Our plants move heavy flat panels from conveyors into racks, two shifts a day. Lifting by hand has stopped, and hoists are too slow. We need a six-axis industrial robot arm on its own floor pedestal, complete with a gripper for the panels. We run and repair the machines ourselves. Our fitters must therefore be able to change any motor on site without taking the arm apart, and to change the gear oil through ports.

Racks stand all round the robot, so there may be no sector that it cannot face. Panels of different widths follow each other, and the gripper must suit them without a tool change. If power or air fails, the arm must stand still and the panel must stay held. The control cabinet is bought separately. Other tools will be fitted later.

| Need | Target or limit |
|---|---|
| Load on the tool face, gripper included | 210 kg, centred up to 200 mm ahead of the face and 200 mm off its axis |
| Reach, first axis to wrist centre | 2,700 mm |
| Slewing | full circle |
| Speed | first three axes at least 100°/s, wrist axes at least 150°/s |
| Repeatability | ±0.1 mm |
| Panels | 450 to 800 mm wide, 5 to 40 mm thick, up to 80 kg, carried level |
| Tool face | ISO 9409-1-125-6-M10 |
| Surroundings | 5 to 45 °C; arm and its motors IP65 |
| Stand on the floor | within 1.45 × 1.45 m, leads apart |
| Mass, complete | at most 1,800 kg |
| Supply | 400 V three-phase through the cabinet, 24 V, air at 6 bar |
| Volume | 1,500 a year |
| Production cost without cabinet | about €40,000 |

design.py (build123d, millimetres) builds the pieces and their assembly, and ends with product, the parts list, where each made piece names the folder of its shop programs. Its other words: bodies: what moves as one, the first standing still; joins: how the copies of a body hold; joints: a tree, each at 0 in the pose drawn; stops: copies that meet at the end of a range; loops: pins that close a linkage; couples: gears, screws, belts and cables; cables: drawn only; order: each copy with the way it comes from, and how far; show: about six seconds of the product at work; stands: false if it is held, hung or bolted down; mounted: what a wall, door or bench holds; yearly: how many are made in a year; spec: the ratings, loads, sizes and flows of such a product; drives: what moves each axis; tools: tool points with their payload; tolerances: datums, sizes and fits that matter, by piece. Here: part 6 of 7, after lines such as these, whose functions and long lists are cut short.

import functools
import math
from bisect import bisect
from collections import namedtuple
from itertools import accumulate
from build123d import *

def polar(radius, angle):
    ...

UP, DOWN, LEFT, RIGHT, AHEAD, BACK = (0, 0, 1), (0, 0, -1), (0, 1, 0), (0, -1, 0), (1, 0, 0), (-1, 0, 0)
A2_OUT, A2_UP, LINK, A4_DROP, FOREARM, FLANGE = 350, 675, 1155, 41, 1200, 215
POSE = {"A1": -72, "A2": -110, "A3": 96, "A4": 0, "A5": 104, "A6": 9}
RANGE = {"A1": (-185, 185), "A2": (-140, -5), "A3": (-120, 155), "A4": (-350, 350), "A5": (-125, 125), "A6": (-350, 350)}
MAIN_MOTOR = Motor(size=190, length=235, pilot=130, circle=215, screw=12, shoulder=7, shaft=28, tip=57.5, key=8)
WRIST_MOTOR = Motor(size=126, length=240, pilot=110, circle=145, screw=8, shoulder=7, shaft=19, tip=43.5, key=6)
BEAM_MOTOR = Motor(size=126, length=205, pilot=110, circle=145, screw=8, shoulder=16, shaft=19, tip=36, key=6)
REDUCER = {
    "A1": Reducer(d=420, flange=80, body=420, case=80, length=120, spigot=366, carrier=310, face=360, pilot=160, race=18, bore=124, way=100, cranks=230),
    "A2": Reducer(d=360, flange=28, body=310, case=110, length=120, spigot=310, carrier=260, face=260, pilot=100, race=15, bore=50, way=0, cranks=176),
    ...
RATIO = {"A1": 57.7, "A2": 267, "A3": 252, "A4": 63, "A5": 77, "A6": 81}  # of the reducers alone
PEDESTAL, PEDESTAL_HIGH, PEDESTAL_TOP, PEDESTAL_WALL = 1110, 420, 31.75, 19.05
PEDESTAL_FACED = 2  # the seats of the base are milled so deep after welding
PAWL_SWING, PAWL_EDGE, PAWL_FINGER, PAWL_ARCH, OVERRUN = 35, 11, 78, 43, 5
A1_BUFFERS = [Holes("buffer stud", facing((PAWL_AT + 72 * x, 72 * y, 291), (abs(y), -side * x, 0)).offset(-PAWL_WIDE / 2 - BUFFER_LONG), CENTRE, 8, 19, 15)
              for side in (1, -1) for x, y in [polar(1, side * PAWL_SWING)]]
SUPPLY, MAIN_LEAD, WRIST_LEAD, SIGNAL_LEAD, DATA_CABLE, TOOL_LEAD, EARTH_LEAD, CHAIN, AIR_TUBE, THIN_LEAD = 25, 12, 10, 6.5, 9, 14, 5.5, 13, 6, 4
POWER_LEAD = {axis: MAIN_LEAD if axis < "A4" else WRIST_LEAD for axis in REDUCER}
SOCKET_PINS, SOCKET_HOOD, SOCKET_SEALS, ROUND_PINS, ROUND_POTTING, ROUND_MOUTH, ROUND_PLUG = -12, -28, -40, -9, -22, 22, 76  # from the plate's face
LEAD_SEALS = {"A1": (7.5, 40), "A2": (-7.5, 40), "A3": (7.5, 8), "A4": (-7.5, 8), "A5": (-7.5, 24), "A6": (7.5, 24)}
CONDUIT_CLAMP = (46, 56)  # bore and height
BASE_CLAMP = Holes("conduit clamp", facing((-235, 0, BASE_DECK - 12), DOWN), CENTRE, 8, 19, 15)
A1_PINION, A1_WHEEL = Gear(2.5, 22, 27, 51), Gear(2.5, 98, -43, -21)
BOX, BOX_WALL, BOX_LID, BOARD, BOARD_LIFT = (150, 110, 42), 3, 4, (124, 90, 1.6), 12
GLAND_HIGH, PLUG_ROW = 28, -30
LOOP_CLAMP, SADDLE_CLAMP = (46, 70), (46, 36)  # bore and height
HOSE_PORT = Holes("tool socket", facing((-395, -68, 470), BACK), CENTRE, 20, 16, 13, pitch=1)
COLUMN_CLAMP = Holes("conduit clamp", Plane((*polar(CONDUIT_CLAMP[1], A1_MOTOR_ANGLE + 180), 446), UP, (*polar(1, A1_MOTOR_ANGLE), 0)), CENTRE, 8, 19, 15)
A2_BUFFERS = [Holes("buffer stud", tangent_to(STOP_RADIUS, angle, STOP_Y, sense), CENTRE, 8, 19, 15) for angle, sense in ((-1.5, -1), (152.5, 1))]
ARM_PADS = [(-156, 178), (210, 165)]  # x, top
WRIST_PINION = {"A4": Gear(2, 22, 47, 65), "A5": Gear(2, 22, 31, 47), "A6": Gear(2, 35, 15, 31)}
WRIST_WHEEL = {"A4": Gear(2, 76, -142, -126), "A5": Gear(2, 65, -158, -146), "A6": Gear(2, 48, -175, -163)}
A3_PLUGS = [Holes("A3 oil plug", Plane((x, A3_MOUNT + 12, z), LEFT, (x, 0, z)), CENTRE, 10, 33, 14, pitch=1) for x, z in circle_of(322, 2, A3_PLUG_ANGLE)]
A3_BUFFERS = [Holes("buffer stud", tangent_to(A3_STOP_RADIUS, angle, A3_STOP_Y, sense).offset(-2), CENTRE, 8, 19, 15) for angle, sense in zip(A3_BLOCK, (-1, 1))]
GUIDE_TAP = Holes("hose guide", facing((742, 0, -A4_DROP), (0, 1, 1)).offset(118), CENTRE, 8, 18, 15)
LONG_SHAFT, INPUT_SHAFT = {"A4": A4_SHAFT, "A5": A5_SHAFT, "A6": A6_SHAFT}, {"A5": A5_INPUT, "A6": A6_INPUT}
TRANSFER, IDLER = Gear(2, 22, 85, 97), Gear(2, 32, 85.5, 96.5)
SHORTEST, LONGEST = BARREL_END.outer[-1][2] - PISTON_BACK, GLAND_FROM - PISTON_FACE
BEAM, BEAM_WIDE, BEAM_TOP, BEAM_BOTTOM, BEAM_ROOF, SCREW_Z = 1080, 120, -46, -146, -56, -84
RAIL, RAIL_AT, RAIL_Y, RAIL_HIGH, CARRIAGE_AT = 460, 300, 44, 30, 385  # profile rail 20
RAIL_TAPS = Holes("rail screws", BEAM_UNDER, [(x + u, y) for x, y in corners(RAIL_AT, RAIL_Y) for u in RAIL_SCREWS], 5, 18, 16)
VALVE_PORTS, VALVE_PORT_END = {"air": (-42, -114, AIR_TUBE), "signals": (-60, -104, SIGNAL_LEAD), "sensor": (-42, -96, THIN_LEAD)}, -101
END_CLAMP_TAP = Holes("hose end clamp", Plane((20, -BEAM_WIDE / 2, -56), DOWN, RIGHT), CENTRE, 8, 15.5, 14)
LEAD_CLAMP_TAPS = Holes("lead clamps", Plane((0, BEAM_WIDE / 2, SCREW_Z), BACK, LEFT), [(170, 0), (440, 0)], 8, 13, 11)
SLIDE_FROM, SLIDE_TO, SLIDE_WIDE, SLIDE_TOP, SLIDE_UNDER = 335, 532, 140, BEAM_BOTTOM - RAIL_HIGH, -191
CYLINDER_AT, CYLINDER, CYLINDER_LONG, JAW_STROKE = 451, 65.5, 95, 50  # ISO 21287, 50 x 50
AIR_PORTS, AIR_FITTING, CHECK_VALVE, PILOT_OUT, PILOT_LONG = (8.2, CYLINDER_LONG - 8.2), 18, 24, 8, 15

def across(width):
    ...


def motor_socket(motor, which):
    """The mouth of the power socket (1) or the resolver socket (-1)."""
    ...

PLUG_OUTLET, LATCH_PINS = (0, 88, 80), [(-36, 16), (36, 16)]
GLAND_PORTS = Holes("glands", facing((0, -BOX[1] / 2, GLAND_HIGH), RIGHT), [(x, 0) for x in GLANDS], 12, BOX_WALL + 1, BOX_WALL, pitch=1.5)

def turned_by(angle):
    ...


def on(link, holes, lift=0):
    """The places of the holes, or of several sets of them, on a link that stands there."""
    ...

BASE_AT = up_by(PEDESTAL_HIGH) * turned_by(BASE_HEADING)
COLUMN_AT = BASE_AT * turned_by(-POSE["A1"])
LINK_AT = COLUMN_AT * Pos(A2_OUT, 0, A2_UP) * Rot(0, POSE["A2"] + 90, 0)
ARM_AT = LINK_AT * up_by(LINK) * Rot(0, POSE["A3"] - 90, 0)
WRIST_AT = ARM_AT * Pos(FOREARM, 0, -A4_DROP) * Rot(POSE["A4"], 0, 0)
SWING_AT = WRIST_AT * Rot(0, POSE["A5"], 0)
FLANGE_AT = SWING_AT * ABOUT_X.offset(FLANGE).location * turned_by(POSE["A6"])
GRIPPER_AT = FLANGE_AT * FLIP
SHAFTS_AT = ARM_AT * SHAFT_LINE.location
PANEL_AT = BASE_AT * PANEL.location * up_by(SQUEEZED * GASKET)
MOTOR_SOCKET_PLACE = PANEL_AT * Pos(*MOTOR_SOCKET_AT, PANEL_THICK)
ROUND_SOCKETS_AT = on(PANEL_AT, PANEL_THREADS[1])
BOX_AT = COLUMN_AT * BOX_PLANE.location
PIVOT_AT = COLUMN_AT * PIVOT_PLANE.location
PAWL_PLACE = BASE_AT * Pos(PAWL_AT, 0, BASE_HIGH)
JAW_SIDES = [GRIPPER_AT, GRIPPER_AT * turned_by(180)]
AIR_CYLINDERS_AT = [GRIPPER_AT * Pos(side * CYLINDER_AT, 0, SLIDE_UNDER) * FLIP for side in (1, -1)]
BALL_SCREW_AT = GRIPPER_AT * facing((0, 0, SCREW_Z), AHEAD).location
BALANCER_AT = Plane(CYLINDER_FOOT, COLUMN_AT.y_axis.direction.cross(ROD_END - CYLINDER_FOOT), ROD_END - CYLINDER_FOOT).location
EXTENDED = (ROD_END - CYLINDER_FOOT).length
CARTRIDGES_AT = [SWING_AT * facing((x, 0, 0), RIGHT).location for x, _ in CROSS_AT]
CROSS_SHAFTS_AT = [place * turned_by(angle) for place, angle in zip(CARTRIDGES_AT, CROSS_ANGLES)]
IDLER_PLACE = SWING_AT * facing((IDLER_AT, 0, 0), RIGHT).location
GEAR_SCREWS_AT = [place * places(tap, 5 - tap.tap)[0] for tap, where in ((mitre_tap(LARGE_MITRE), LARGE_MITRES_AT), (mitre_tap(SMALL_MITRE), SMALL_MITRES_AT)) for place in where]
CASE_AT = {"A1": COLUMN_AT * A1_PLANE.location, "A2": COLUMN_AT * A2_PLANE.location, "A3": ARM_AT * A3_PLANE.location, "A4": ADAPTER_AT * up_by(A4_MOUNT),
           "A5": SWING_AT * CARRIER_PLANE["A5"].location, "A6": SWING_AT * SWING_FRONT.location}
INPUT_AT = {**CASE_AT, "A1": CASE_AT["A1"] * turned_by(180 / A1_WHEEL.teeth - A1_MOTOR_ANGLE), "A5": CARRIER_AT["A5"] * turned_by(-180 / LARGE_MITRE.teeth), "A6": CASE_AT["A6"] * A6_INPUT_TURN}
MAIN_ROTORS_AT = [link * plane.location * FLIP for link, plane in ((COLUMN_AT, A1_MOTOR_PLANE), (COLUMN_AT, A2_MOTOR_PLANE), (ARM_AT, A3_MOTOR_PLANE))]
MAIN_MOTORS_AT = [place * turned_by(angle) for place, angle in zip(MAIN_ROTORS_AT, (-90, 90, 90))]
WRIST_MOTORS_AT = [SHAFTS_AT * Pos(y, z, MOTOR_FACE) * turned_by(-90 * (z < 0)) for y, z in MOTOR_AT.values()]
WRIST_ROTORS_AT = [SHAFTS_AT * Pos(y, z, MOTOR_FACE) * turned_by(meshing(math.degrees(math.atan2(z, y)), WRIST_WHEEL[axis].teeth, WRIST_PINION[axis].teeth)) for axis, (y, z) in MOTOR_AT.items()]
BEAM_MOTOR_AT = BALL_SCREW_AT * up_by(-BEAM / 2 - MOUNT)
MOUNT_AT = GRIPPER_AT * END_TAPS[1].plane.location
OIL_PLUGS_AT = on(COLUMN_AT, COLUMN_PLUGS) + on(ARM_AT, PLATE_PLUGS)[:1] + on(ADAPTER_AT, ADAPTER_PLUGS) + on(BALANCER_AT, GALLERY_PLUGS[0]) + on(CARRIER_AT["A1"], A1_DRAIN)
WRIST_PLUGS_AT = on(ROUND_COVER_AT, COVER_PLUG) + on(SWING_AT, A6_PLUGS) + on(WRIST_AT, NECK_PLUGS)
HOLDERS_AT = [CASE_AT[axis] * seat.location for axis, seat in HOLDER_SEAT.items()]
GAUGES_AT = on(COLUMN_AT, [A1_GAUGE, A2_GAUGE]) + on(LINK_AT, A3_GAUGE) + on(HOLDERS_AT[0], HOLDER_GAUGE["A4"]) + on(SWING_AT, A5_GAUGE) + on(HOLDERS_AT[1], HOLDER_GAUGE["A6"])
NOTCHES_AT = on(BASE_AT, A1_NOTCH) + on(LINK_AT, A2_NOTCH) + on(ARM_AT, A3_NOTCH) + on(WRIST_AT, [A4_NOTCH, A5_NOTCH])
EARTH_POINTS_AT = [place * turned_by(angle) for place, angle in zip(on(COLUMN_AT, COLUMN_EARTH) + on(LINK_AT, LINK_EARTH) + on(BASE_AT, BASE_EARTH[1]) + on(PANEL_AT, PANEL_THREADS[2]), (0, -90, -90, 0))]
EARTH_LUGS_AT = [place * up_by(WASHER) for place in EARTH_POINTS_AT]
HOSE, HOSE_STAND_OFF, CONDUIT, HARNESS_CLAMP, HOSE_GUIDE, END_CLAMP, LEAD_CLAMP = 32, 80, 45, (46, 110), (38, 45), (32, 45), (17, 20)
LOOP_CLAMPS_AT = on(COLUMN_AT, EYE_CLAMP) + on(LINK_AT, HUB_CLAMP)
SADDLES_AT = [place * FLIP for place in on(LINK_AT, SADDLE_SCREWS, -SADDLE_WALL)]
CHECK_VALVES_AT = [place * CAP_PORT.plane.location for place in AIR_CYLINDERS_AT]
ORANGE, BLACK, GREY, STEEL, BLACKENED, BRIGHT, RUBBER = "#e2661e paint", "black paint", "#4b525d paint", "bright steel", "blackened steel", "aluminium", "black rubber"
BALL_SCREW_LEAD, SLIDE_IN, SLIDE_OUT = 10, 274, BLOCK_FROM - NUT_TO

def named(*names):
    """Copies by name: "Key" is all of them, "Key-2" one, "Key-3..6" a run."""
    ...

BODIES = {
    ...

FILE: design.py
    "column": named("Tool socket-2", "Tool plug-2", "A1 reducer case", "A1 main bearing", "A1 output seal", "A1 case O-ring", "Column", "Cable tube seal", "A1 case screw", "Stop lug",
        "Stop lug screw", "Main motor case-1..2", "Main motor stator-1..2", "Main motor brake-1..2", "Main motor resolver-1..2", "Main motor bearing-1..4",
        "Main motor O-ring-1..2", "Main motor screw-1..8", "Resolver box", "Box washer", "Box screw", "Resolver board", "Board screw", "Cable gland", "Box lid",
        "Box lid screw", "A2 reducer case", "A2 main bearing", "A2 output seal", "A2 case O-ring", "A2 case screw", "Rear pin", "Pivot bearing inner ring",
        "Rear pin washer", "Rear pin screw", "Oil plug-1..3", "Vent plug-1", "Stop lug dowel", "Stop lug diamond pin", "Zeroing cartridge-1..2", "Earth lug-1", "Earth lug screw-1",
        "Contact washer-1", "Conduit clamp-2", "Loop clamp-1"),
    "A1 centre gear": named("A1 reducer input"),
    "forearm": named("Main motor case-3", "Main motor stator-3", "Main motor brake-3", "Main motor resolver-3", "Main motor bearing-5..6", "Main motor O-ring-3",
        "Main motor screw-9..12", "A3 reducer case", "A3 main bearing", "A3 output seal", "A3 case O-ring", "A3 case screw", "Forearm", "A3 input seal",
        "A3 oil plug", "Gear case seal", "Motor plate", "Motor plate screw", "Motor plate dowel", "Motor plate diamond pin", "Wrist motor case", "Wrist motor stator",
        "Wrist motor brake", "Wrist motor resolver", "Wrist motor bearing", "Wrist motor O-ring", "Wrist motor screw", "A4 shaft bearing outer ring",
        "Retaining washer", "Retaining screw", "A6 shaft bearing outer ring", "Bore circlip", "Wrist adapter", "A4 input seal", "Sealing washer", "Wrist adapter screw",
        "A4 reducer case", "A4 main bearing", "A4 output seal", "A4 case O-ring", "A4 case screw", "Oil plug-4..6", "Vent plug-2", "Stop buffer-3..4", "Zeroing cartridge-4",
        "Reference notch-3", "Cartridge holder", "Holder dowel-1", "Holder diamond pin-1", "Holder screw-1..2", "Forearm dowel", "Hose clamp-3", "Harness clamp", "Hose guide"),
    "A1 rotor": named("Main motor rotor-1", "A1 pinion", "A1 pinion washer", "A1 pinion screw"),
    "A2 rotor": named("Main motor rotor-2", "A2 reducer input"),
    "A3 rotor": named("Main motor rotor-3", "A3 reducer input"),
    "link arm": named("A2 reducer carrier", "A2 cycloid disc", "A2 eccentric shaft", "Link arm", "A2 carrier screw", "Front pin", "Front pin screw", "A3 reducer carrier",
        "A3 cycloid disc", "A3 eccentric shaft", "A3 carrier screw", "Stop buffer-1..2", "Zeroing cartridge-3", "Earth lug-2", "Earth lug screw-2",
        "Contact washer-2", "Hose clamp-1..2", "Reference notch-2", "Rod eye bearing inner ring", "Rod eye washer", "Grease nipple-2", "Pin cap", "Loop clamp-2", "Saddle clamp", "Saddle screw"),
    "cylinder": named("Pivot bearing outer ring", "Rear eye", "Barrel end", "Barrel", "Cylinder head", "Eye cap", "Eye cap screw", "Gland", "Gland screw", "Rod seal",
        "Cylinder O-ring-1", "Accumulator", "Pressure gauge", "Bursting disc", "Filling coupling", "Breather", "Oil plug-7", "Rod wiper", "Accumulator washer", "Gauge washer",
        "Grease nipple-1"),
    "rod": named("Piston", "Piston seal", "Piston guide ring", "Rod O-ring", "Piston rod", "Rod eye", "Rod eye bearing outer ring"),
    "A4 rotor": named("Wrist motor rotor-1", "A4 pinion", "Pinion washer-1", "Pinion screw-1"),
    "A5 rotor": named("Wrist motor rotor-2", "A5 pinion", "Pinion washer-2", "Pinion screw-2"),
    "A6 rotor": named("Wrist motor rotor-3", "A6 pinion", "Pinion washer-3", "Pinion screw-3"),
    "A4 shaft": named("A4 wheel", "A4 long shaft", "Circlip 45", "A4 shaft bearing inner ring", "A5 shaft bearing outer ring", "A5 steady bearing outer ring", "A5 shaft seal",
        "A4 reducer input"),
    "A5 shaft": named("A5 wheel", "A5 long shaft", "Circlip 25", "A5 shaft bearing inner ring", "A5 steady bearing inner ring", "A6 steady bearing outer ring", "A6 shaft seal",
        "A5 coupling sleeve", "A5 input shaft", "Quill bearing inner ring", "Nose bearing outer ring", "Large mitre gear-1", "Large shim-1", "Gear set screw-1", "A5 key-1"),
    "A6 shaft": named("A6 wheel", "A6 long shaft", "A6 shaft bearing inner ring", "A6 steady bearing inner ring", "A6 coupling sleeve", "A6 input shaft",
        "Nose bearing inner ring", "Small mitre gear-1", "Small shim-1", "Gear set screw-3", "Key-1"),
    "wrist": named("A4 reducer carrier", "A4 cycloid disc", "A4 eccentric shaft", "Wrist body", "A4 carrier screw", "Quill", "Quill bearing outer ring",
        "A5 reducer carrier", "A5 cycloid disc", "A5 eccentric shaft", "A5 carrier dowel", "Carrier O-ring", "A5 carrier screw", "Trunnion bearing outer ring",
        "Trunnion seal", "A4 carrier dowel", "Quill screw", "Wrist oil plug-4..5", "Reference notch-4..5"),
    "A5 input": named("Large mitre gear-2", "Large shim-2", "Gear set screw-2", "A5 key-2", "A5 reducer input"),
    "first cross shaft": named("Small mitre gear-2", "Small shim-2", "Gear set screw-4", "Key-2..3", "Cross shaft bearing inner ring-1..2", "Cross shaft-1", "Transfer gear-1", "Circlip 12-1"),
    "second cross shaft": named("Small mitre gear-3", "Small shim-3", "Gear set screw-5", "Key-4..5", "Cross shaft bearing inner ring-3..4", "Cross shaft-2", "Transfer gear-2", "Circlip 12-2"),
    "A6 input": named("Small mitre gear-4", "Small shim-4", "Gear set screw-6", "Key-6", "A6 reducer input"),
    "swing frame": named("Swing frame", "A5 reducer case", "A5 main bearing", "A5 output seal", "A5 case O-ring", "A5 case screw", "Round gasket", "Round cover",
        "Round cover screw", "Trunnion bearing inner ring", "Cartridge O-ring", "Cartridge", "Cartridge screw", "Cross shaft bearing outer ring", "Idler pin",
        "Idler bearing inner ring", "Circlip 10", "Oval gasket", "Oval cover", "Oval cover screw", "A6 reducer case", "A6 main bearing", "A6 output seal",
        "A6 case O-ring", "A6 case screw", "A6 case dowel", "Wrist oil plug-1..3", "Zeroing cartridge-5..6", "Short cartridge holder", "Holder dowel-2", "Holder diamond pin-2", "Holder screw-3..4"),
    "idler": named("Idler bearing outer ring", "Idler gear"),
    "flange": named("A6 reducer carrier", "A6 cycloid disc", "A6 eccentric shaft", "Tool flange", "A6 carrier screw", "Gripper adapter", "Tool pin", "Tool screw", "Beam",
        "Beam screw", "Rail", "Rail screw", "Bearing block", "Screw bearing outer ring", "Bearing block screw", "Motor mount", "Motor mount screw",
        "Beam motor case", "Beam motor stator", "Beam motor brake", "Beam motor resolver", "Beam motor bearing", "Beam motor screw", "End cap",
        "End cap screw", "Post", "Sensor plate", "Sensor plate screw", "Part sensor", "Valve block", "Valve block screw", "Chain shelf", "Shelf screw", "Hose end clamp", "Lead clamp",
        "Wiring duct", "Duct screw", "Beam dowel", "Beam diamond pin", "Bearing block dowel", "Thrust block", "Thrust bearing outer ring", "Thrust cap", "Thrust cap screw"),
    "right slide": named("Carriage-1..2", "Ball nut-1", "Nut bracket-1", "Nut screw-1..4", "Slide plate-1", "Carriage screw-1..8", "Nut bracket screw-1..4", "Hanger-1",
        "Nut bracket dowel-1", "Nut bracket diamond pin-1", "Hanger screw-1..4", "Jaw unit screw-1..4", "Toe-1", "Toe screw-1..2", "Air cylinder-1", "Check valve-1", "Grip pad-2"),
    "left slide": named("Carriage-3..4", "Ball nut-2", "Nut bracket-2", "Nut screw-5..8", "Slide plate-2", "Carriage screw-9..16", "Nut bracket screw-5..8", "Hanger-2",
        "Nut bracket dowel-2", "Nut bracket diamond pin-2", "Hanger screw-5..8", "Jaw unit screw-5..8", "Toe-2", "Toe screw-3..4", "Air cylinder-2", "Check valve-2", "Grip pad-4"),
    "ball screw": named("Ball screw", "Screw bearing inner ring", "Thrust bearing inner ring", "Lock nut", "Shaft coupling", "Coupling screw", "Beam motor rotor"),
    "right jaw": named("Air piston-1", "Jaw-1", "Jaw screw-1", "Grip pad-1"),
    "left jaw": named("Air piston-2", "Jaw-2", "Jaw screw-2", "Grip pad-3"),
}


def spot(link, point=(0, 0, 0)):
    return [round(v, 4) for v in (link * Pos(*point)).position]


def heading(link, way=UP):
    return [round(v, 7) for v in ((link * Pos(*way)).position - link.position).normalized()]


def shift(link, by):
    return [round(v, 4) for v in (link * Pos(*by)).position - link.position]


def hinge(name, on_body, moves, link, way=UP, **more):
    return {"name": name, "type": "hinge", "on": on_body, "moves": moves, "at": spot(link), "axis": heading(link, way), **more}


def slide(name, on_body, moves, link, way, travel, **more):
    return {**hinge(name, on_body, moves, link, way, range=travel, **more), "type": "slide"}


def robot_axis(axis, on_body, moves, link, way, **more):
    return hinge(axis, on_body, moves, link, way, range=[end - POSE[axis] for end in RANGE[axis]], **more)


def spindle(name, on_body, link):
    return hinge(name, on_body, name, link)


JOINTS = [
    # The ranges are the bare robot's; with this gripper and its hose the controller keeps A3 to A6 inside narrower limits
    robot_axis("A1", "base", "column", CASE_AT["A1"], UP), robot_axis("A2", "column", "link arm", CASE_AT["A2"], DOWN), robot_axis("A3", "link arm", "forearm", CASE_AT["A3"], DOWN),
    robot_axis("A4", "forearm", "wrist", CASE_AT["A4"], UP), robot_axis("A5", "wrist", "swing frame", WRIST_AT, LEFT),
    robot_axis("A6", "swing frame", "flange", FLANGE_AT, UP, after={"A5": -40}),  # the wrist must open first, or the gripper's beam meets the forearm
    hinge("stop pawl", "base", "stop pawl", PAWL_PLACE, range=[-PAWL_SWING, PAWL_SWING], holds_by="load"),
    hinge("cylinder", "column", "cylinder", BALANCER_AT, LEFT, range=[-20, 8]), slide("rod", "cylinder", "rod", BALANCER_AT, UP, [round(SHORTEST - EXTENDED, 2), round(LONGEST - EXTENDED, 2)]),
    spindle("A1 centre gear", "column", CASE_AT["A1"]),
    *[spindle(f"{axis} rotor", link, place) for axis, link, place in zip(REDUCER, ["column"] * 2 + ["forearm"] * 4, MAIN_ROTORS_AT + WRIST_ROTORS_AT)],
    *[spindle(f"{axis} shaft", "forearm", SHAFTS_AT) for axis in LONG_SHAFT],
    spindle("A5 input", "swing frame", INPUT_AT["A5"]), spindle("first cross shaft", "swing frame", CARTRIDGES_AT[0]), spindle("idler", "swing frame", IDLER_PLACE),
    spindle("second cross shaft", "swing frame", CARTRIDGES_AT[1]), spindle("A6 input", "swing frame", INPUT_AT["A6"]),
    spindle("ball screw", "flange", BALL_SCREW_AT),
    *[slide(f"{side} slide", "flange", f"{side} slide", place * Pos(CARRIAGE_AT, 0, SLIDE_TOP), AHEAD, [-SLIDE_IN, SLIDE_OUT]) for side, place in zip(("right", "left"), JAW_SIDES)],
    # Without air, the drag of the piston's seals holds an open jaw up
    *[slide(f"{side} jaw", f"{side} slide", f"{side} jaw", place, UP, [0, JAW_STROKE], holds_by=[f"Air piston-{k}", f"Air cylinder-{k}"])
      for k, (side, place) in enumerate(zip(("right", "left"), AIR_CYLINDERS_AT), 1)],
]


def geared(follows, drive, ratio, *between, **more):
    return {"follows": follows, "drive": drive, "ratio": ratio, "between": named(*between), **more}


def reduced(follows, axis, sense=1):
    return geared(follows, axis, sense * RATIO[axis], f"{axis} reducer input", f"{axis} reducer carrier", unit=True)


COUPLES = [
    reduced("A1 centre gear", "A1", -1), geared("A1 rotor", "A1 centre gear", -A1_WHEEL.teeth / A1_PINION.teeth, "A1 pinion", "A1 reducer input"),
    reduced("A2 rotor", "A2", -1), reduced("A3 rotor", "A3"), reduced("A4 shaft", "A4"), reduced("A5 input", "A5"), reduced("A6 input", "A6"),
    geared("A5 shaft", "A5 input", 1 / RATIO["A5"] - 1, "Large mitre gear-1", "Large mitre gear-2"),
    geared("second cross shaft", "A6 input", -1, "Small mitre gear-3", "Small mitre gear-4"),
    geared("idler", "second cross shaft", -TRANSFER.teeth / IDLER.teeth, "Idler gear", "Transfer gear-2"),
    geared("first cross shaft", "idler", -IDLER.teeth / TRANSFER.teeth, "Transfer gear-1", "Idler gear"),
    geared("A6 shaft", "first cross shaft", 1, "Small mitre gear-1", "Small mitre gear-2"),
    *[geared(f"{axis} rotor", f"{axis} shaft", -WRIST_WHEEL[axis].teeth / WRIST_PINION[axis].teeth, f"{axis} pinion", f"{axis} wheel") for axis in LONG_SHAFT],
    geared("ball screw", "right slide", -360 / BALL_SCREW_LEAD, "Ball screw", "Ball nut-1", unit=True), geared("left slide", "ball screw", -BALL_SCREW_LEAD / 360, "Ball nut-2", "Ball screw", unit=True),
]


def joined(how, *pairs):
    """Each of the first with the second, or with its own copy of the second."""
    out = []
    for first, second in pairs:
        a, b = named(first), named(second)
        out += [[copy, b[k * len(b) // len(a)], how] for k, copy in enumerate(a)]
    return out


def seated(bearing, shaft, housing, which=""):
    return joined("press", (f"{bearing} inner ring{which}", shaft), (f"{bearing} outer ring{which}", housing))


JOINS = [
    *joined("weld", ("Pedestal foot-1..2", "Pedestal front-2"), ("Pedestal foot-3..4", "Pedestal front-1"), ("Pedestal side", "Pedestal front-1"), ("Pedestal side", "Pedestal front-2"),
            ("Pedestal gusset-1..2", "Pedestal front-2"), ("Pedestal gusset-3..4", "Pedestal front-1"), ("Pedestal front", "Pedestal top"), ("Pedestal side", "Pedestal top"),
            ("Rear eye", "Barrel end"), ("Barrel end", "Barrel"), ("Barrel", "Cylinder head")),
    *joined("press", ("Locating pin", "Pedestal top"), ("Diamond pin", "Pedestal top"), ("Pawl pin", "Base"), ("Cable tube", "A1 reducer carrier"), ("Rear pin", "Column"), ("Rod eye bearing outer ring", "Rod eye"),
            ("Motor plate dowel", "Forearm"), ("Motor plate diamond pin", "Forearm"), ("Idler pin", "Swing frame"), ("Reference notch-1", "Base"), ("Reference notch-2", "Link arm"), ("Reference notch-3", "Forearm"),
            ("Reference notch-4..5", "Wrist body")),
    # The mitre and transfer gears are paired with their shafts and shrunk on, so that they cannot rock on their keys.
    *joined("press", ("Large mitre gear-1", "A5 input shaft"), ("Large mitre gear-2", "A5 reducer input"), ("Small mitre gear-1", "A6 input shaft"), ("Small mitre gear-2..3", "Cross shaft"),
            ("Small mitre gear-4", "A6 reducer input"), ("Transfer gear", "Cross shaft")),
    # Lip seals, m6 dowels and the journals of bought shafts are tight by their makers' oversize, and drawn at their nominal size
    *joined("press", ("Cable tube seal", "Column"), ("A3 input seal", "Forearm"), ("Gear case seal", "Forearm"), ("A4 input seal", "Wrist adapter"), ("Trunnion seal", "Wrist body"),
            ("A5 shaft seal", "A4 long shaft"), ("A6 shaft seal", "A5 long shaft"), ("Forearm dowel", "Forearm"), ("A4 carrier dowel", "Wrist body"), ("A5 carrier dowel", "Wrist body"),
            ("A6 case dowel", "Swing frame"), ("Pin cap", "Link arm"), ("Stop lug dowel", "Stop lug"), ("Tool pin", "Tool flange"), ("Beam dowel", "Gripper adapter"),
            ("Bearing block dowel-1", "Thrust block"), ("Bearing block dowel-2", "Bearing block"), ("Nut bracket dowel", "Nut bracket"),
            ("Holder dowel-1", "A4 reducer case"), ("Holder dowel-2", "A6 reducer case"), ("Holder diamond pin-1", "A4 reducer case"), ("Holder diamond pin-2", "A6 reducer case"),
            ("Stop lug diamond pin", "Stop lug"), ("Beam diamond pin", "Gripper adapter"), ("Nut bracket diamond pin", "Nut bracket")),
    *joined("snap", ("Motor plug", "Motor socket")),
    *joined("glue", ("Grip pad-1", "Jaw-1"), ("Grip pad-2", "Toe-1"), ("Grip pad-3", "Jaw-2"), ("Grip pad-4", "Toe-2")),
    # Each sleeve is set on its long shaft with retaining compound; the wrist's input shaft slides in its other end.
    *joined("glue", ("A5 coupling sleeve", "A5 long shaft"), ("A6 coupling sleeve", "A6 long shaft")),
    # The steady bearings in the long tubes float in the honed bores.
    *joined("press", ("A5 steady bearing inner ring", "A5 long shaft"), ("A6 steady bearing inner ring-1..2", "A6 long shaft")), *seated("A6 steady bearing", "A6 input shaft", "A5 input shaft", "-3"),
    # The bearings are sealed, or run in the gears' oil.
    *seated("Pivot bearing", "Rear pin", "Rear eye"), *seated("A4 shaft bearing", "A4 long shaft", "Forearm", "-1"), *seated("A4 shaft bearing", "A4 long shaft", "Wrist adapter", "-2"),
    *seated("A5 shaft bearing", "A5 long shaft", "A4 long shaft"),
    *seated("A6 shaft bearing", "A6 long shaft", "Motor plate"), *seated("Quill bearing", "A5 input shaft", "Quill"), *seated("Nose bearing", "A6 input shaft", "Large mitre gear-1"),
    *seated("Trunnion bearing", "Cartridge-1", "Wrist body"), *seated("Cross shaft bearing", "Cross shaft", "Cartridge"), *seated("Idler bearing", "Idler pin", "Idler gear"),
    *seated("Thrust bearing", "Ball screw", "Thrust block"), *joined("press", ("Screw bearing inner ring", "Ball screw")),
]


# ---------------------------------------------------------------- order of assembly
def put(names, link=None, way=UP, travel=80):
    step = {"put": named(*([names] if isinstance(names, str) else names))}
    return step if link is None else {**step, "from": heading(link, way), "travel": travel}


def group(name, *steps):
    return {"group": name, "steps": list(steps)}


def reducer(axis, link, way=UP, travel=80, *fittings):
    """The unit takes its O-ring and fittings on the bench, and then goes in."""
    unit = [f"{axis} {part}" for part in ("reducer case", "reducer carrier", "reducer input", "main bearing", "output seal", "cycloid disc", "eccentric shaft")]
    return [group(f"{axis} reducer", put(unit), put(f"{axis} case O-ring", CASE_AT[axis], DOWN if REDUCER[axis].spigot else UP, 130), *fittings), put(f"@{axis} reducer", link, way, travel)]


def earth_point(k):
    return [put(f"{name}-{k}", EARTH_POINTS_AT[k - 1]) for name in ("Contact washer", "Earth lug", "Earth lug screw")]


def through_the_mouth(k):
    """A saddle clamp comes in at the link's lower mouth, goes up inside it, and lands on its boss."""
    _, y, z = (LINK_AT.inverse() * SADDLES_AT[k - 1]).position
    return {**put(f"Saddle clamp-{k}"), "path": [shift(LINK_AT, move) for move in ((0, -285 - y, 0), (0, 0, -z), (0, -120, 0))]}


def gear_screw(k):
    return put(f"Gear set screw-{k}", GEAR_SCREWS_AT[k - 1], UP, 20)


def motor(kind, k):
    return [f"{kind} motor {part}-{k}" for part in ("case", "stator", "rotor", "brake", "resolver")] + [f"{kind} motor bearing-{2 * k - 1}..{2 * k}"]


def bearing(name, k=1):
    return [f"{name} inner ring-{k}", f"{name} outer ring-{k}"]


def wrist_drive(k, axis):
    place = WRIST_ROTORS_AT[k - 1]
    return [group(f"{axis} drive", put(motor("Wrist", k)), put(f"Wrist motor O-ring-{k}", place), put(f"{axis} pinion", place), put(f"Pinion washer-{k}", place), put(f"Pinion screw-{k}", place)),
            put(f"@{axis} drive", ARM_AT, BACK, 100)]


def cross_drive(k):
    place = CROSS_SHAFTS_AT[k - 1]
    return [group(f"cross drive {k}", put(f"Cross shaft-{k}"), put(bearing("Cross shaft bearing", 2 * k), place), put(f"Cartridge-{k}", place, DOWN), put(bearing("Cross shaft bearing", 2 * k - 1), place, DOWN),
                  put([f"Cartridge O-ring-{k}", f"Small shim-{k + 1}"], place, DOWN), put(f"Key-{2 * k}..{2 * k + 1}", place, AHEAD),
                  put(f"Small mitre gear-{k + 1}", place, DOWN), gear_screw(k + 3)),
            put(f"@cross drive {k}", place, UP, 110)]


def jaw_unit(k):
    side, four = JAW_SIDES[k - 1], f"{4 * k - 3}..{4 * k}"
    return [group(f"jaw unit {k}", put(f"Slide plate-{k}"), put(f"Hanger-{k}", side, DOWN), put([f"Air cylinder-{k}", f"Air piston-{k}"], side, BACK, 160),
                  put([f"Hanger screw-{four}", f"Jaw unit screw-{four}"], side), put(f"Jaw-{k}", side, DOWN), put(f"Jaw screw-{k}", side, DOWN, 90),
                  put(f"Grip pad-{2 * k - 1}", side, DOWN), put(f"Check valve-{k}", CHECK_VALVES_AT[k - 1])),
            put([f"Nut bracket dowel-{k}", f"Nut bracket diamond pin-{k}"], side, DOWN), put(f"@jaw unit {k}", side, DOWN), put([f"Carriage screw-{8 * k - 7}..{8 * k}", f"Nut bracket screw-{four}"], side, DOWN, 40),
            put(f"Toe-{k}", side, DOWN), put(f"Toe screw-{2 * k - 1}..{2 * k}", side, DOWN), {**put(f"Grip pad-{2 * k}"), "path": [shift(side, (0, 0, 10)), shift(side, (-150, 0, 0))]}]


FLOOR = Pos()
COVERED = [f"Rail screw-{k}" for k, (x, _) in enumerate(RAIL_TAPS.points, 1) if abs(abs(x) - CARRIAGE_AT) < 50]
ORDER = [
    put("Pedestal foot"), put("Pedestal front", FLOOR), put("Pedestal side", FLOOR, UP, 400), put("Pedestal top", FLOOR), put("Pedestal gusset-1..2", FLOOR, LEFT, 120), put("Pedestal gusset-3..4", FLOOR, RIGHT, 120),
    put(["Locating pin", "Diamond pin"], FLOOR),
    group("A1", put("Column"), put("Conduit clamp-2", *on(COLUMN_AT, COLUMN_CLAMP)), put("Cable tube seal", FLOOR, DOWN), *reducer("A1", FLOOR, DOWN), put("Cable tube", FLOOR, DOWN, 220), put("A1 case screw", FLOOR, DOWN, 150),
          put("Stop lug", FLOOR, DOWN), put(["Stop lug dowel", "Stop lug diamond pin", "Stop lug screw"], FLOOR, DOWN, 150),
          put("Base", FLOOR, DOWN, 120), put(["A1 carrier screw", "Conduit clamp-1"], FLOOR, DOWN, 260)),
    put("@A1", FLOOR), put("Base washer", FLOOR, UP, 40), put("Base bolt", FLOOR),
    put("Reference notch-1", FLOOR, UP, 20), *[{**put(f"Stop buffer-{k}"), "path": [shift(place, (0, 0, 13)), [0, 0, 45]]} for k, place in enumerate(on(BASE_AT, A1_BUFFERS), 5)],
    put("Pawl pin", FLOOR, UP, 45), put("Stop pawl", FLOOR, UP, 100), put("Tower lid", FLOOR, UP, 20), put("Lid screw", FLOOR, UP, 30),
    put("Plate gasket", PANEL_AT), put("Connector plate", PANEL_AT), put(["Connector plate screw", "Motor socket", "Data socket", "Tool socket-1"], PANEL_AT),
    put("Socket screw", PANEL_AT), put("Earth washer", FLOOR), put("Earth screw", FLOOR), put("Tool socket-2", COLUMN_AT, BACK, 30), put("Tool plug-2", COLUMN_AT, BACK, 30), *earth_point(1), *earth_point(3), *earth_point(4),
    put("Motor plug", PANEL_AT), put(["Data plug", "Tool plug-1"], PANEL_AT),
    group("A1 drive", put(motor("Main", 1)), put("Main motor O-ring-1", FLOOR, DOWN), put("A1 pinion", FLOOR, DOWN), put("A1 pinion washer", FLOOR, DOWN), put("A1 pinion screw", FLOOR, DOWN)),
    put("@A1 drive", FLOOR, UP, 450), put("Main motor screw-1..4", FLOOR, UP, 400), put("Oil plug-1", COLUMN_AT, RIGHT), put("Vent plug-1", FLOOR), put("Loop clamp-1", FLOOR, UP, 300),
    *reducer("A2", COLUMN_AT, RIGHT), put("A2 case screw", COLUMN_AT, RIGHT, 150), put("Rear pin", PIVOT_AT),
    group("A2 drive", put(motor("Main", 2)), put("Main motor O-ring-2", COLUMN_AT, RIGHT)),
    put("Oil plug-2..3", COLUMN_AT, LEFT, 200), put("@A2 drive", COLUMN_AT, LEFT, 260), put("Main motor screw-5..8", COLUMN_AT, LEFT, 260),
    group("link arm", put("Link arm"), put("Reference notch-2", NOTCHES_AT[1]),
          *[through_the_mouth(k) for k in (3, 2, 1)], put("Saddle screw", LINK_AT, RIGHT)),
    put("@link arm", COLUMN_AT, RIGHT, 200), put("A2 carrier screw", COLUMN_AT, RIGHT, 220), *earth_point(2), put("Loop clamp-2", LINK_AT, RIGHT, 180),
    group("forearm", put("Forearm"), put(["Motor plate dowel", "Motor plate diamond pin"], ARM_AT, BACK),
          put(["A3 input seal", "Forearm dowel-1..2", "Reference notch-3"], ARM_AT, RIGHT), *reducer("A3", ARM_AT, RIGHT, 270), put("A3 case screw", ARM_AT, RIGHT, 140),
          *[put(f"A3 oil plug-{k + 1}", place, UP, 30) for k, place in enumerate(on(ARM_AT, A3_PLUGS))],
          group("A4 shaft", put("A4 long shaft"), put(bearing("A5 shaft bearing"), ARM_AT, BACK)),
          put("Gear case seal", ARM_AT, BACK, 110), put("@A4 shaft", ARM_AT, AHEAD, 950), put("Circlip 45-2", ARM_AT, BACK, 100), put(bearing("A4 shaft bearing"), ARM_AT, BACK, 100),
          put("Retaining washer", ARM_AT, BACK), put("Retaining screw", ARM_AT, BACK, 100), put("A4 wheel", ARM_AT, BACK), put("Circlip 45-1", ARM_AT, BACK),
          group("A5 shaft", put("A5 long shaft"), put(bearing("A5 steady bearing"), ARM_AT, AHEAD, 500), put("Circlip 25-3", ARM_AT, AHEAD)),
          put("@A5 shaft", ARM_AT, AHEAD, 1020), put(bearing("A5 shaft bearing", 2), ARM_AT, AHEAD, 120), put("A5 shaft seal-2", ARM_AT, AHEAD, 120), put("A5 shaft seal-1", ARM_AT, BACK),
          put("A5 wheel", ARM_AT, BACK), put("Circlip 25-1", ARM_AT, BACK),
          group("A6 shaft", put("A6 long shaft"), put(bearing("A6 steady bearing"), ARM_AT, BACK, 420), put(bearing("A6 steady bearing", 2), ARM_AT, AHEAD, 220)),
          put("@A6 shaft", ARM_AT, BACK, 1000), put("A6 shaft seal-2", ARM_AT, AHEAD, 100), put("A6 shaft seal-1", ARM_AT, BACK), put("A6 wheel", ARM_AT, BACK),
          # A bar backs the A6 shaft's front end while the plate takes its bearing onto the journal.
          group("motor plate", put("Motor plate"), put(bearing("A6 shaft bearing"), ARM_AT, AHEAD), put("Bore circlip", ARM_AT, AHEAD)),
          put("@motor plate", ARM_AT, BACK), put(["Motor plate screw", "Oil plug-4", "Vent plug-2"], ARM_AT, BACK),
          *wrist_drive(1, "A4"), *wrist_drive(2, "A5"), *wrist_drive(3, "A6"), put("Wrist motor screw", ARM_AT, BACK, 260),
          group("A3 drive", put(motor("Main", 3)), put("Main motor O-ring-3", ARM_AT, RIGHT)),
          put("@A3 drive", ARM_AT, LEFT, 150), put("Main motor screw-9..12", ARM_AT, LEFT, 260),
          *[put(f"Stop buffer-{k + 3}", place, UP, 30) for k, place in enumerate(on(ARM_AT, A3_BUFFERS))]),
    put("@forearm", ARM_AT, LEFT, 120), put("A3 carrier screw", ARM_AT, RIGHT, 130),
    put("Forearm dowel-3..4", ARM_AT, AHEAD), put("Wrist adapter", ARM_AT, AHEAD, 100), put(["A4 input seal", "Sealing washer"], ARM_AT, AHEAD, 100),
    put(bearing("A4 shaft bearing", 2), ARM_AT, AHEAD, 100), put("Wrist adapter screw", ARM_AT, AHEAD, 120),
    put("A6 coupling sleeve", ARM_AT, AHEAD, 100), put("A5 coupling sleeve", ARM_AT, AHEAD, 120),
    *reducer("A4", ARM_AT, AHEAD, 80, put("Carrier O-ring-1", ARM_AT, AHEAD)), put("A4 case screw", ARM_AT, AHEAD, 150),
    group("wrist body", put("Wrist body"), put(bearing("Trunnion bearing"), WRIST_AT, RIGHT), put(["Trunnion seal", "Reference notch-4"], WRIST_AT, RIGHT), put("Reference notch-5", WRIST_AT, LEFT),
          group("quill", put("A5 input shaft"), put(bearing("A6 steady bearing", 3), WRIST_AT, BACK), put(bearing("Quill bearing"), WRIST_AT, BACK, 170), put("Circlip 25-2", WRIST_AT, BACK, 170),
                put("Quill", WRIST_AT, AHEAD, 230), put(bearing("Quill bearing", 2), WRIST_AT, AHEAD), put("Large shim-1", WRIST_AT, AHEAD), put("A5 key-1", WRIST_AT, LEFT),
                put("Large mitre gear-1", WRIST_AT, AHEAD), gear_screw(1),
                group("A6 input shaft", put("A6 input shaft"), put(bearing("Nose bearing"), WRIST_AT, AHEAD), put("Small shim-1", WRIST_AT, AHEAD), put("Key-1", WRIST_AT, LEFT),
                      put("Small mitre gear-1", WRIST_AT, AHEAD), gear_screw(3)),
                put("@A6 input shaft", WRIST_AT, AHEAD, 420)),
          put("@quill", WRIST_AT, BACK, 250), put(["Quill screw", "A4 carrier dowel"], WRIST_AT, BACK)),
    # The wrist body goes on before the swing frame, which would cover its screws.
    put("@wrist body", ARM_AT, AHEAD, 200), put("A4 carrier screw", WRIST_AT, AHEAD, 360),
    put("Swing frame", SWING_AT, AHEAD, 260), put("A5 carrier dowel", WRIST_AT, LEFT),
    *reducer("A5", WRIST_AT, LEFT, 110, put(["Large shim-2", "Carrier O-ring-2"], WRIST_AT, RIGHT),
             {**put("A5 key-2"), "path": [shift(INPUT_AT["A5"], (5, 0, 0)), shift(INPUT_AT["A5"], (0, 0, 40))]}, put("Large mitre gear-2", WRIST_AT, RIGHT), gear_screw(2)),
    put(["A5 case screw", "A5 carrier screw", "Round gasket"], WRIST_AT, LEFT, 100), put("Round cover", WRIST_AT, LEFT), put("Round cover screw", WRIST_AT, LEFT),
    *cross_drive(1), *cross_drive(2), put(["Cartridge screw", "Idler pin"], WRIST_AT, RIGHT), put("Transfer gear", WRIST_AT, RIGHT), put("Circlip 12", WRIST_AT, RIGHT),
    group("idler", put("Idler gear"), put(bearing("Idler bearing"), WRIST_AT, RIGHT)),
    put("@idler", WRIST_AT, RIGHT), put(["Circlip 10", "Oval gasket"], WRIST_AT, RIGHT), put("Oval cover", WRIST_AT, RIGHT), put("Oval cover screw", WRIST_AT, RIGHT), put("A6 case dowel", FLANGE_AT),
    *reducer("A6", FLANGE_AT, UP, 80, put("Small shim-4", SWING_AT, BACK), put("Key-6", INPUT_AT["A6"], AHEAD), put("Small mitre gear-4", SWING_AT, BACK), gear_screw(6)),
    put("A6 case screw", FLANGE_AT),
    # The tool pin is pressed on the bench, with the flange's back on the anvil.
    group("tool flange", put("Tool flange"), put("Tool pin", FLANGE_AT)),
    put("@tool flange", FLANGE_AT), put("A6 carrier screw", FLANGE_AT),
    *[put(f"Wrist oil plug-{k}", place, UP, 15) for k, place in enumerate(WRIST_PLUGS_AT, 1)],
    *[put(names, place) for k, (place, holder) in enumerate(zip(HOLDERS_AT, ("Cartridge holder", "Short cartridge holder")), 1)
      for names in ([f"Holder dowel-{k}", f"Holder diamond pin-{k}"], holder, f"Holder screw-{2 * k - 1}..{2 * k}")],
    group("counterbalance", put("Barrel"), put("Barrel end", BALANCER_AT, DOWN), put("Rear eye", BALANCER_AT, DOWN), put("Cylinder head", BALANCER_AT),
          group("gland", put("Gland"), put("Rod seal", BALANCER_AT), put("Rod wiper", BALANCER_AT), put("Cylinder O-ring", BALANCER_AT, DOWN)),
          group("piston", put("Piston rod"), put("Rod O-ring", BALANCER_AT, DOWN), put("Piston", BALANCER_AT, DOWN), put("Piston guide ring", BALANCER_AT, DOWN), put("Piston seal", BALANCER_AT, DOWN)),
          put("@piston", BALANCER_AT, UP, 300), put("@gland", BALANCER_AT, UP, 260), put("Gland screw", BALANCER_AT), put("Rod eye", BALANCER_AT), put(bearing("Rod eye bearing"), BALANCER_AT, RIGHT),
          put("Accumulator washer", BALANCER_AT, DOWN), put("Accumulator", BALANCER_AT, DOWN, 16), put(["Oil plug-7", "Breather", "Grease nipple-1"], BALANCER_AT, AHEAD),
          put("Filling coupling", BALANCER_AT, BACK), put("Gauge washer", BALANCER_AT, RIGHT), put(["Pressure gauge", "Bursting disc"], BALANCER_AT, RIGHT),
          put(bearing("Pivot bearing"), PIVOT_AT), put("Eye cap", PIVOT_AT), put("Eye cap screw", PIVOT_AT)),
    {**put("@counterbalance", PIVOT_AT, UP, 200), "turn": {"at": spot(BALANCER_AT), "axis": heading(BALANCER_AT, LEFT), "angle": 10}},
    put("Rod eye washer", LINK_AT, (-1, 0, -1), 130), put(["Rear pin washer", "Front pin"], PIVOT_AT, UP, 170), put(["Rear pin screw", "Front pin screw", "Grease nipple-2"], PIVOT_AT), put("Pin cap", PIVOT_AT),
    put("Resolver box", BOX_AT), put("Box washer", BOX_AT), put("Box screw", BOX_AT), put("Resolver board", BOX_AT), put("Board screw", BOX_AT), put("Cable gland", FLOOR), put("Box lid", BOX_AT), put("Box lid screw", BOX_AT),
    *[put(f"Oil plug-{k}", OIL_PLUGS_AT[k - 1], UP, 30) for k in (5, 6, 8)],
    *[put(f"Stop buffer-{k + 1}", place, UP, 20) for k, place in enumerate(on(LINK_AT, A2_BUFFERS))],
    *[put(f"Zeroing cartridge-{k}", place, UP, 30) for k, place in enumerate(GAUGES_AT, 1)],
    put("Hose clamp-1..2", LINK_AT, RIGHT), put(["Hose clamp-3", "Harness clamp"], ARM_AT), put("Hose guide", *on(ARM_AT, GUIDE_TAP)),
    put("Gripper adapter", FLANGE_AT), put(["Tool screw", "Beam dowel", "Beam diamond pin"], FLANGE_AT), put("Beam", FLANGE_AT), put("Beam screw", FLANGE_AT, UP, 130),
    group("spacing screw", put(["Ball screw", "Ball nut"]),
          *[step for k, side in enumerate(JAW_SIDES, 1) for step in (put(f"Nut bracket-{k}", side, AHEAD, 170), put(f"Nut screw-{4 * k - 3}..{4 * k}", side, BACK, 30))],
          *[put(names, GRIPPER_AT, AHEAD) for names in ("Thrust block", bearing("Thrust bearing"), bearing("Thrust bearing", 2), "Lock nut", "Thrust cap", "Thrust cap screw")],
          put(bearing("Screw bearing"), GRIPPER_AT, BACK), put("Bearing block", GRIPPER_AT, BACK),
          put("Shaft coupling", GRIPPER_AT, BACK), put("Bearing block dowel", GRIPPER_AT)),
    put("@spacing screw", FLANGE_AT, UP, 120), put("Bearing block screw", GRIPPER_AT),
    put("Motor mount", MOUNT_AT), put("Motor mount screw", MOUNT_AT), put(motor("Beam", 1), MOUNT_AT), put("Beam motor screw", MOUNT_AT, UP, 230), put("Coupling screw", FLANGE_AT),
    put("End cap", GRIPPER_AT, AHEAD), put("End cap screw", GRIPPER_AT, AHEAD),
    *[put([f"Rail-{k}", f"Carriage-{k}"], FLANGE_AT) for k in range(1, 5)], put([screw for screw in named("Rail screw") if screw not in COVERED], FLANGE_AT),
    {**put(COVERED, FLANGE_AT), "aside": {carriage: shift(JAW_SIDES[k // 2], (-120, 0, 0)) for k, carriage in enumerate(named("Carriage"))}}, *jaw_unit(1), *jaw_unit(2),
    put("Post", FLANGE_AT), group("sensor", put("Sensor plate"), put("Part sensor", GRIPPER_AT)), put("@sensor", FLANGE_AT), put("Sensor plate screw", FLANGE_AT),
    put("Hose end clamp", GRIPPER_AT, RIGHT), put("Lead clamp", GRIPPER_AT, LEFT),
    put(["Valve block", "Chain shelf"], GRIPPER_AT, RIGHT), put(["Valve block screw", "Shelf screw"], GRIPPER_AT, RIGHT, 100), put("Wiring duct", GRIPPER_AT, RIGHT), put("Duct screw", GRIPPER_AT, UP, 40),
]

# ---------------------------------------------------------------- cables: a way is a list of (body, point, direction)
def stations(body, link, *rows):
    return [(body, Vector(spot(link, point)), Vector(heading(link, way))) for point, way in rows]


def laid_along(body, link, *points):
    """A way along a polyline, each corner as round as its legs allow. Vectors are places in the room, the rest on the link."""
    points = [p if isinstance(p, Vector) else Vector(spot(link, p)) for p in points]
    legs = [b - a for a, b in zip(points, points[1:])]
    ways = [leg.normalized() for leg in legs]
    slopes = [0, *(math.tan(math.radians(a.get_angle(b) / 2)) for a, b in zip(ways, ways[1:])), 0]
    way = [(body, points[0], ways[0])]
    for k in range(1, len(legs)):
        radius = min(legs[j].length / (slopes[j] + slopes[j + 1]) for j in (k - 1, k))
        ahead, bend = ways[k - 1], 2 * math.atan(slopes[k])
        inward, steps = (ways[k] - ahead * ways[k].dot(ahead)).normalized(), math.ceil(bend / 0.8)
        for a in (bend * j / steps for j in range(steps + 1)):
            point = points[k] + ahead * radius * (math.sin(a) - slopes[k]) + inward * radius * (1 - math.cos(a))
            way.append((body, point, ahead * math.cos(a) + inward * math.sin(a)))
    return way + [(body, points[-1], ways[-1])]

def beside(way, u, v, above=UP):
    """The way of one lead of a bundle: u to the side of its middle and v above it, where it starts."""
    side, out = way[0][2].cross(Vector(above)), []
    for body, point, ahead in way:
        side = (side - ahead * side.dot(ahead)).normalized()
        out.append((body, point + side * u + side.cross(ahead) * v, ahead))
    return out


def cable(d, *ways, finish=RUBBER):
    way = [station for part in ways for station in part]
    way = [a for a, b in zip(way, way[1:]) if (b[1] - a[1]).length > 1] + way[-1:]
    return {"d": d, "finish": finish, "through": [[body, [round(v, 2) for v in point], [round(v, 4) for v in ahead]] for body, point, ahead in way]}


def into_motor(axis, which):
    """The last straight into a motor's power socket (1) or resolver socket (-1)."""
    place, kind = MOTORS[axis]
    x, y, z = motor_socket(kind, which)
    return [Vector(spot(place, (x, y + out, z))) for out in (100 if which > 0 else 60, 0)]


def from_board(k, rise, *onward):
    """From a plug of the resolver board, out through its gland and on over the column."""
    place = on(BOX_AT, GLAND_PORTS)[k]
    return stations("column", place, ((0, 0, -BOX[1] / 2 - PLUG_ROW), UP)) + laid_along("column", COLUMN_AT, *[Vector(spot(place, (0, 0, z))) for z in (19, rise)], *onward)


def backward(way):
    return [(body, point, -ahead) for body, point, ahead in reversed(way)]


def through(body, clamp, *where):
    """Straight through the clamps of that bore and height that stand there."""
    return [station for place in where for station in stations(body, place, *[((x, 0, clamp[1]), AHEAD) for x in across(28)])]


def up_the_tube(name, *onward):
    """From a socket of the connector plate through its seal and the A1 loop, and on through the column."""
    in_conduit = IN_A1_LOOP[name]
    socket, depths = (MOTOR_SOCKET_PLACE * Pos(LEAD_SEALS[name]), (SOCKET_PINS, SOCKET_SEALS)) if name in LEAD_SEALS else (ROUND_SOCKETS_AT[name == "tool"], (ROUND_PINS, ROUND_POTTING))
    lead = backward(beside(backward(A1_LOOP), -in_conduit[1], in_conduit[0], heading(BASE_AT, AHEAD)))
    return stations("base", socket, *[((0, 0, z), DOWN) for z in depths]) + lead + laid_along("column", COLUMN_AT, (*in_conduit, COLUMN_CLAMP.plane.origin.Z), *onward)


def joining(way, length):
    return [way[0][1] - way[0][2] * length, way[0][1]]


def leaving(way, length):
    return [way[-1][1], way[-1][1] + way[-1][2] * length]


MOTORS = {**{axis: (place, MAIN_MOTOR if place in MAIN_MOTORS_AT else WRIST_MOTOR) for axis, place in zip(REDUCER, MAIN_MOTORS_AT + WRIST_MOTORS_AT)}, "beam": (BEAM_MOTOR_AT * turned_by(-90), BEAM_MOTOR)}
SUPPLY_AT = spot(MOTOR_SOCKET_PLACE, PLUG_OUTLET)
# A1: the leads are laid up round each other in a conduit, untwisted at A1 = 0. It is clamped in the base and on the column's axis, and lies free between, in a loop over the floor.
# The loop is drawn at rest, with its whole twist in the cable tube
LOOP_HIGH, LOOP_LOW, LAY_UP = BASE_CLAMP.plane.origin.Z - CONDUIT_CLAMP[1], 45, 13.5
A1_LOOP = laid_along("base", BASE_AT, (-250, 0, LOOP_HIGH), (-56, 0, LOOP_HIGH), (-111, -276, LOOP_LOW), (116, -350, LOOP_LOW), (218, -134, LOOP_LOW), (0, 0, LOOP_LOW), (0, 0, 185))
IN_A1_LOOP = {"A6": (0, 0), **{lead: polar(LAY_UP, angle) for lead, angle in (("A1", 112), ("A2", 58), ("A5", 8), ("A4", -37), ("A3", -87), ("tool", -146), ("data", 166))}}
# The conduit is clamped on both sides of A2 and of A3, and crosses each on its axis, so its loops keep their length.
HARNESS = (stations("column", LOOP_CLAMPS_AT[0], ((-28, 0, LOOP_CLAMP[1]), AHEAD)) + through("column", LOOP_CLAMP, LOOP_CLAMPS_AT[0])
           + stations("column", COLUMN_AT, ((11, -156, 495.5), (0.13, -1, -0.03)), ((141, -304, 501), (1, -0.26, 0.115)))
           + stations("link arm", LINK_AT, ((-8, -252, 0), (0.52, 0.48, 1))) + through("link arm", LOOP_CLAMP, LOOP_CLAMPS_AT[1]) + through("link arm", SADDLE_CLAMP, *SADDLES_AT)
           + stations("link arm", LINK_AT, ((0, -291, 1015), (0, -0.1, 1)), ((0, -335, LINK), (-0.12, -0.25, 0.97)))
           + stations("forearm", ARM_AT, ((-85, -308, 205), (-0.44, 0.53, 0.72)), ((ARM_PADS[0][0], -70, ARM_PADS[0][1] + HARNESS_CLAMP[1] - 2), LEFT), ((ARM_PADS[0][0], -30, ARM_PADS[0][1] + HARNESS_CLAMP[1] - 2), LEFT)))
# For each motor of the forearm: where its power lead and its resolver lead lie in the conduit, and their corners beyond it
ARM_LEADS = {"A3": ((-6, -11), (13, -8), [(-215, 268, 200)]), "A4": ((-7, 10), (11, 9), []), "A5": ((-13, -1), (15, 1), []), "A6": ((1, 0), (4, 14), [(-280, 190, 170)])}


def arm_leads(k, axis):
    in_tube, (power, signal, beyond) = IN_A1_LOOP[axis], ARM_LEADS[axis]
    power, signal, row = beside(HARNESS, *power), beside(HARNESS, *signal), 8 * k
    high = [(COLUMN_AT.inverse() * Pos(way[0][1])).position.Z for way in (power, signal)]
    return [cable(POWER_LEAD[axis], up_the_tube(axis, (*in_tube, high[0]), power[0][1]), power,
                  laid_along("forearm", ARM_AT, *leaving(power, 70), *beyond, *into_motor(axis, 1))),
            cable(SIGNAL_LEAD, from_board(k + 3, 88 - row, (-92 - row, -18, 735 - row), (-92 - row, -18, high[1]), *joining(signal, 45)), signal,
                  laid_along("forearm", ARM_AT, *leaving(signal, 45), *beyond, *into_motor(axis, -1)))]


HOSE_END = through("flange", END_CLAMP, *on(GRIPPER_AT, END_CLAMP_TAP))
HOSE_MOUTH = END_CLAMP_TAP.plane.origin.Z - 14


def beam_lead(d, which, in_hose, in_clamp):
    """Unbroken from the hose, under the beam and along its back to the motor."""
    clamped = [(-x, BEAM_WIDE / 2 + LEAD_CLAMP[1], SCREW_Z + in_clamp) for x in (LEAD_CLAMP_TAPS.points[0][0] - 14, LEAD_CLAMP_TAPS.points[1][0] + 14)]
    under = [(*in_hose, HOSE_MOUTH), (*in_hose, -172), (in_hose[0], clamped[0][1] + 8, -172), (in_hose[0] - 40, *clamped[0][1:])]
    return cable(d, laid_along("flange", GRIPPER_AT, *under, clamped[0]), laid_along("flange", GRIPPER_AT, clamped[1], (-520, *clamped[1][1:]), *into_motor("beam", which)))


def valve_lead(port, x, low):
    """From the hose through a drip loop into the valve block."""
    *under, d = VALVE_PORTS[port]
    return cable(d, laid_along("flange", GRIPPER_AT, (x, under[1], HOSE_MOUTH), (x, under[1], low), (*under, low), (*under, VALVE_PORT_END)))


def to_the_cabinet(d, socket, x):
    """From a round plug down to the pedestal, and over its back beside the motor cable."""
    start, bend = [Vector(spot(socket, (0, 0, z))) for z in (ROUND_PLUG, ROUND_PLUG + 55)]
    top = PEDESTAL_HIGH + PEDESTAL_FACED + d / 2 + 0.1
    landing = (*spot(socket, (0, 0, ROUND_PLUG + 110))[:2], top)
    return cable(d, laid_along("base", FLOOR, start, bend, landing, (x, 790, top), (x, 790, d / 2), (x - 120, 900, d / 2)))


def jaw_leads(side, place, valves):
    chain = laid_along("flange", place, (valves, -80 * side, -80), (200, -80 * side, -80))
    slide_body = "right slide" if side > 0 else "left slide"
    chain += laid_along(slide_body, place, (478, -80 * side, -80), (525, -80 * side, -80), (525, -80 * side, -172), (400, -80 * side, -172))
    upper, lower = [[(CYLINDER_AT, y * side, SLIDE_UNDER - z) for y in (-80, -CYLINDER / 2 - out)] for z, out in zip(AIR_PORTS, (CHECK_VALVE, AIR_FITTING))]
    pilot = [(CYLINDER_AT, -side * (CYLINDER / 2 + PILOT_OUT), SLIDE_UNDER - z - way * PILOT_LONG) for z, way in zip(AIR_PORTS, (1, -1))]
    loop = [(528, -80 * side, z) for z in (-205, lower[0][2])]
    return [cable(CHAIN, chain), cable(THIN_LEAD, laid_along(slide_body, place, *pilot)),
            *[cable(AIR_TUBE, laid_along(slide_body, place, *leaving(chain, 40), (360, -80 * side, z), *way)) for z, way in ((-224, upper), (-234, loop + lower))]]


# Supply, all from the controller's cabinet, which is left out with its mains switch and the fuse of each rail:
#   six servo amplifiers, 3 x 400 V: 64 A peak for each of A1 to A3 (4 x 4 mm2), 24 A peak for each of A4 to A6 (4 x 1.5 mm2), by the motor socket
#   brake output, 24 V 10 A: a pair in each motor's power lead
#   earth: the cabinet's 16 mm2 lead on the base's M8 earth screw, a core in each power lead for column, forearm and gripper, and leads of their own for connector plate and link arm
#   24 V 0.5 A and the bus for the resolver board, by the data socket; the board excites and reads the six resolvers and the motors' thermistors
#   beam motor amplifier (3 x 400 V, 8 A peak), its brake and resolver, 24 V 2 A for valves and sensor, and air at 6 bar: by the tool sockets, tool lead and tool hose
#   The stop buttons on cabinet and pendant cut the amplifiers and the brake output through two channels, and the springs close the brakes.
# Each motor and signal lead ends in a keyed plug that is not drawn, and each energy chain is drawn as one round cable
CABLES = [
    # The motor cable goes over the back of the pedestal toward the cabinet.
    cable(SUPPLY, laid_along("base", FLOOR, SUPPLY_AT, (*SUPPLY_AT[:2], PEDESTAL_HIGH + 14.6), (370, 760, PEDESTAL_HIGH + 14.6), (370, 760, SUPPLY / 2), (200, 760, SUPPLY / 2))),
    to_the_cabinet(DATA_CABLE, ROUND_SOCKETS_AT[0], 420), to_the_cabinet(TOOL_LEAD, ROUND_SOCKETS_AT[1], 470),
    cable(CONDUIT, A1_LOOP, stations("column", COLUMN_AT, *[((0, 0, COLUMN_CLAMP.plane.origin.Z + z), UP) for z in across(28)])),
    cable(CONDUIT, HARNESS), *[lead for k, axis in enumerate(ARM_LEADS) for lead in arm_leads(k, axis)],
    cable(MAIN_LEAD, up_the_tube("A1", (*IN_A1_LOOP["A1"], 495), (18, 112, 495), (-120, 250, 520), (-230, 310, 580), *into_motor("A1", 1))),
    cable(MAIN_LEAD, up_the_tube("A2", (*IN_A1_LOOP["A2"], 500), (20, 112, 515), (-70, 200, 560), (0, 250, 680), *into_motor("A2", 1))),
    cable(SIGNAL_LEAD, from_board(0, 70, (-340, 210, 700), *into_motor("A1", -1))),
    cable(SIGNAL_LEAD, from_board(1, 80, (-140, 235, 700), *into_motor("A2", -1))),
    cable(SIGNAL_LEAD, up_the_tube("data", (*IN_A1_LOOP["data"], 485), (-102, -36, 500), (-102, -36, 600)), backward(from_board(2, 96, (-102, -36, 743), (-102, -36, 600)))),
    cable(EARTH_LEAD, stations("column", EARTH_LUGS_AT[0], ((22, 0, 4), AHEAD)), stations("column", COLUMN_AT, ((185, -300, 474), (1, -0.2, 0.3))),
          stations("link arm", LINK_AT, ((-4, -220, -17), (0.55, 0.85, 1))), stations("link arm", EARTH_LUGS_AT[1], ((22, 0, 4), BACK)), finish="green plastic"),
    cable(EARTH_LEAD, stations("base", EARTH_LUGS_AT[2], ((22, 0, 4), AHEAD)), stations("base", EARTH_LUGS_AT[3], ((22, 0, 4), BACK)), finish="green plastic"),
    cable(TOOL_LEAD, up_the_tube("tool", (*IN_A1_LOOP["tool"], 500), (-150, -68, 470), Vector(spot(*on(COLUMN_AT, HOSE_PORT, -9))))),
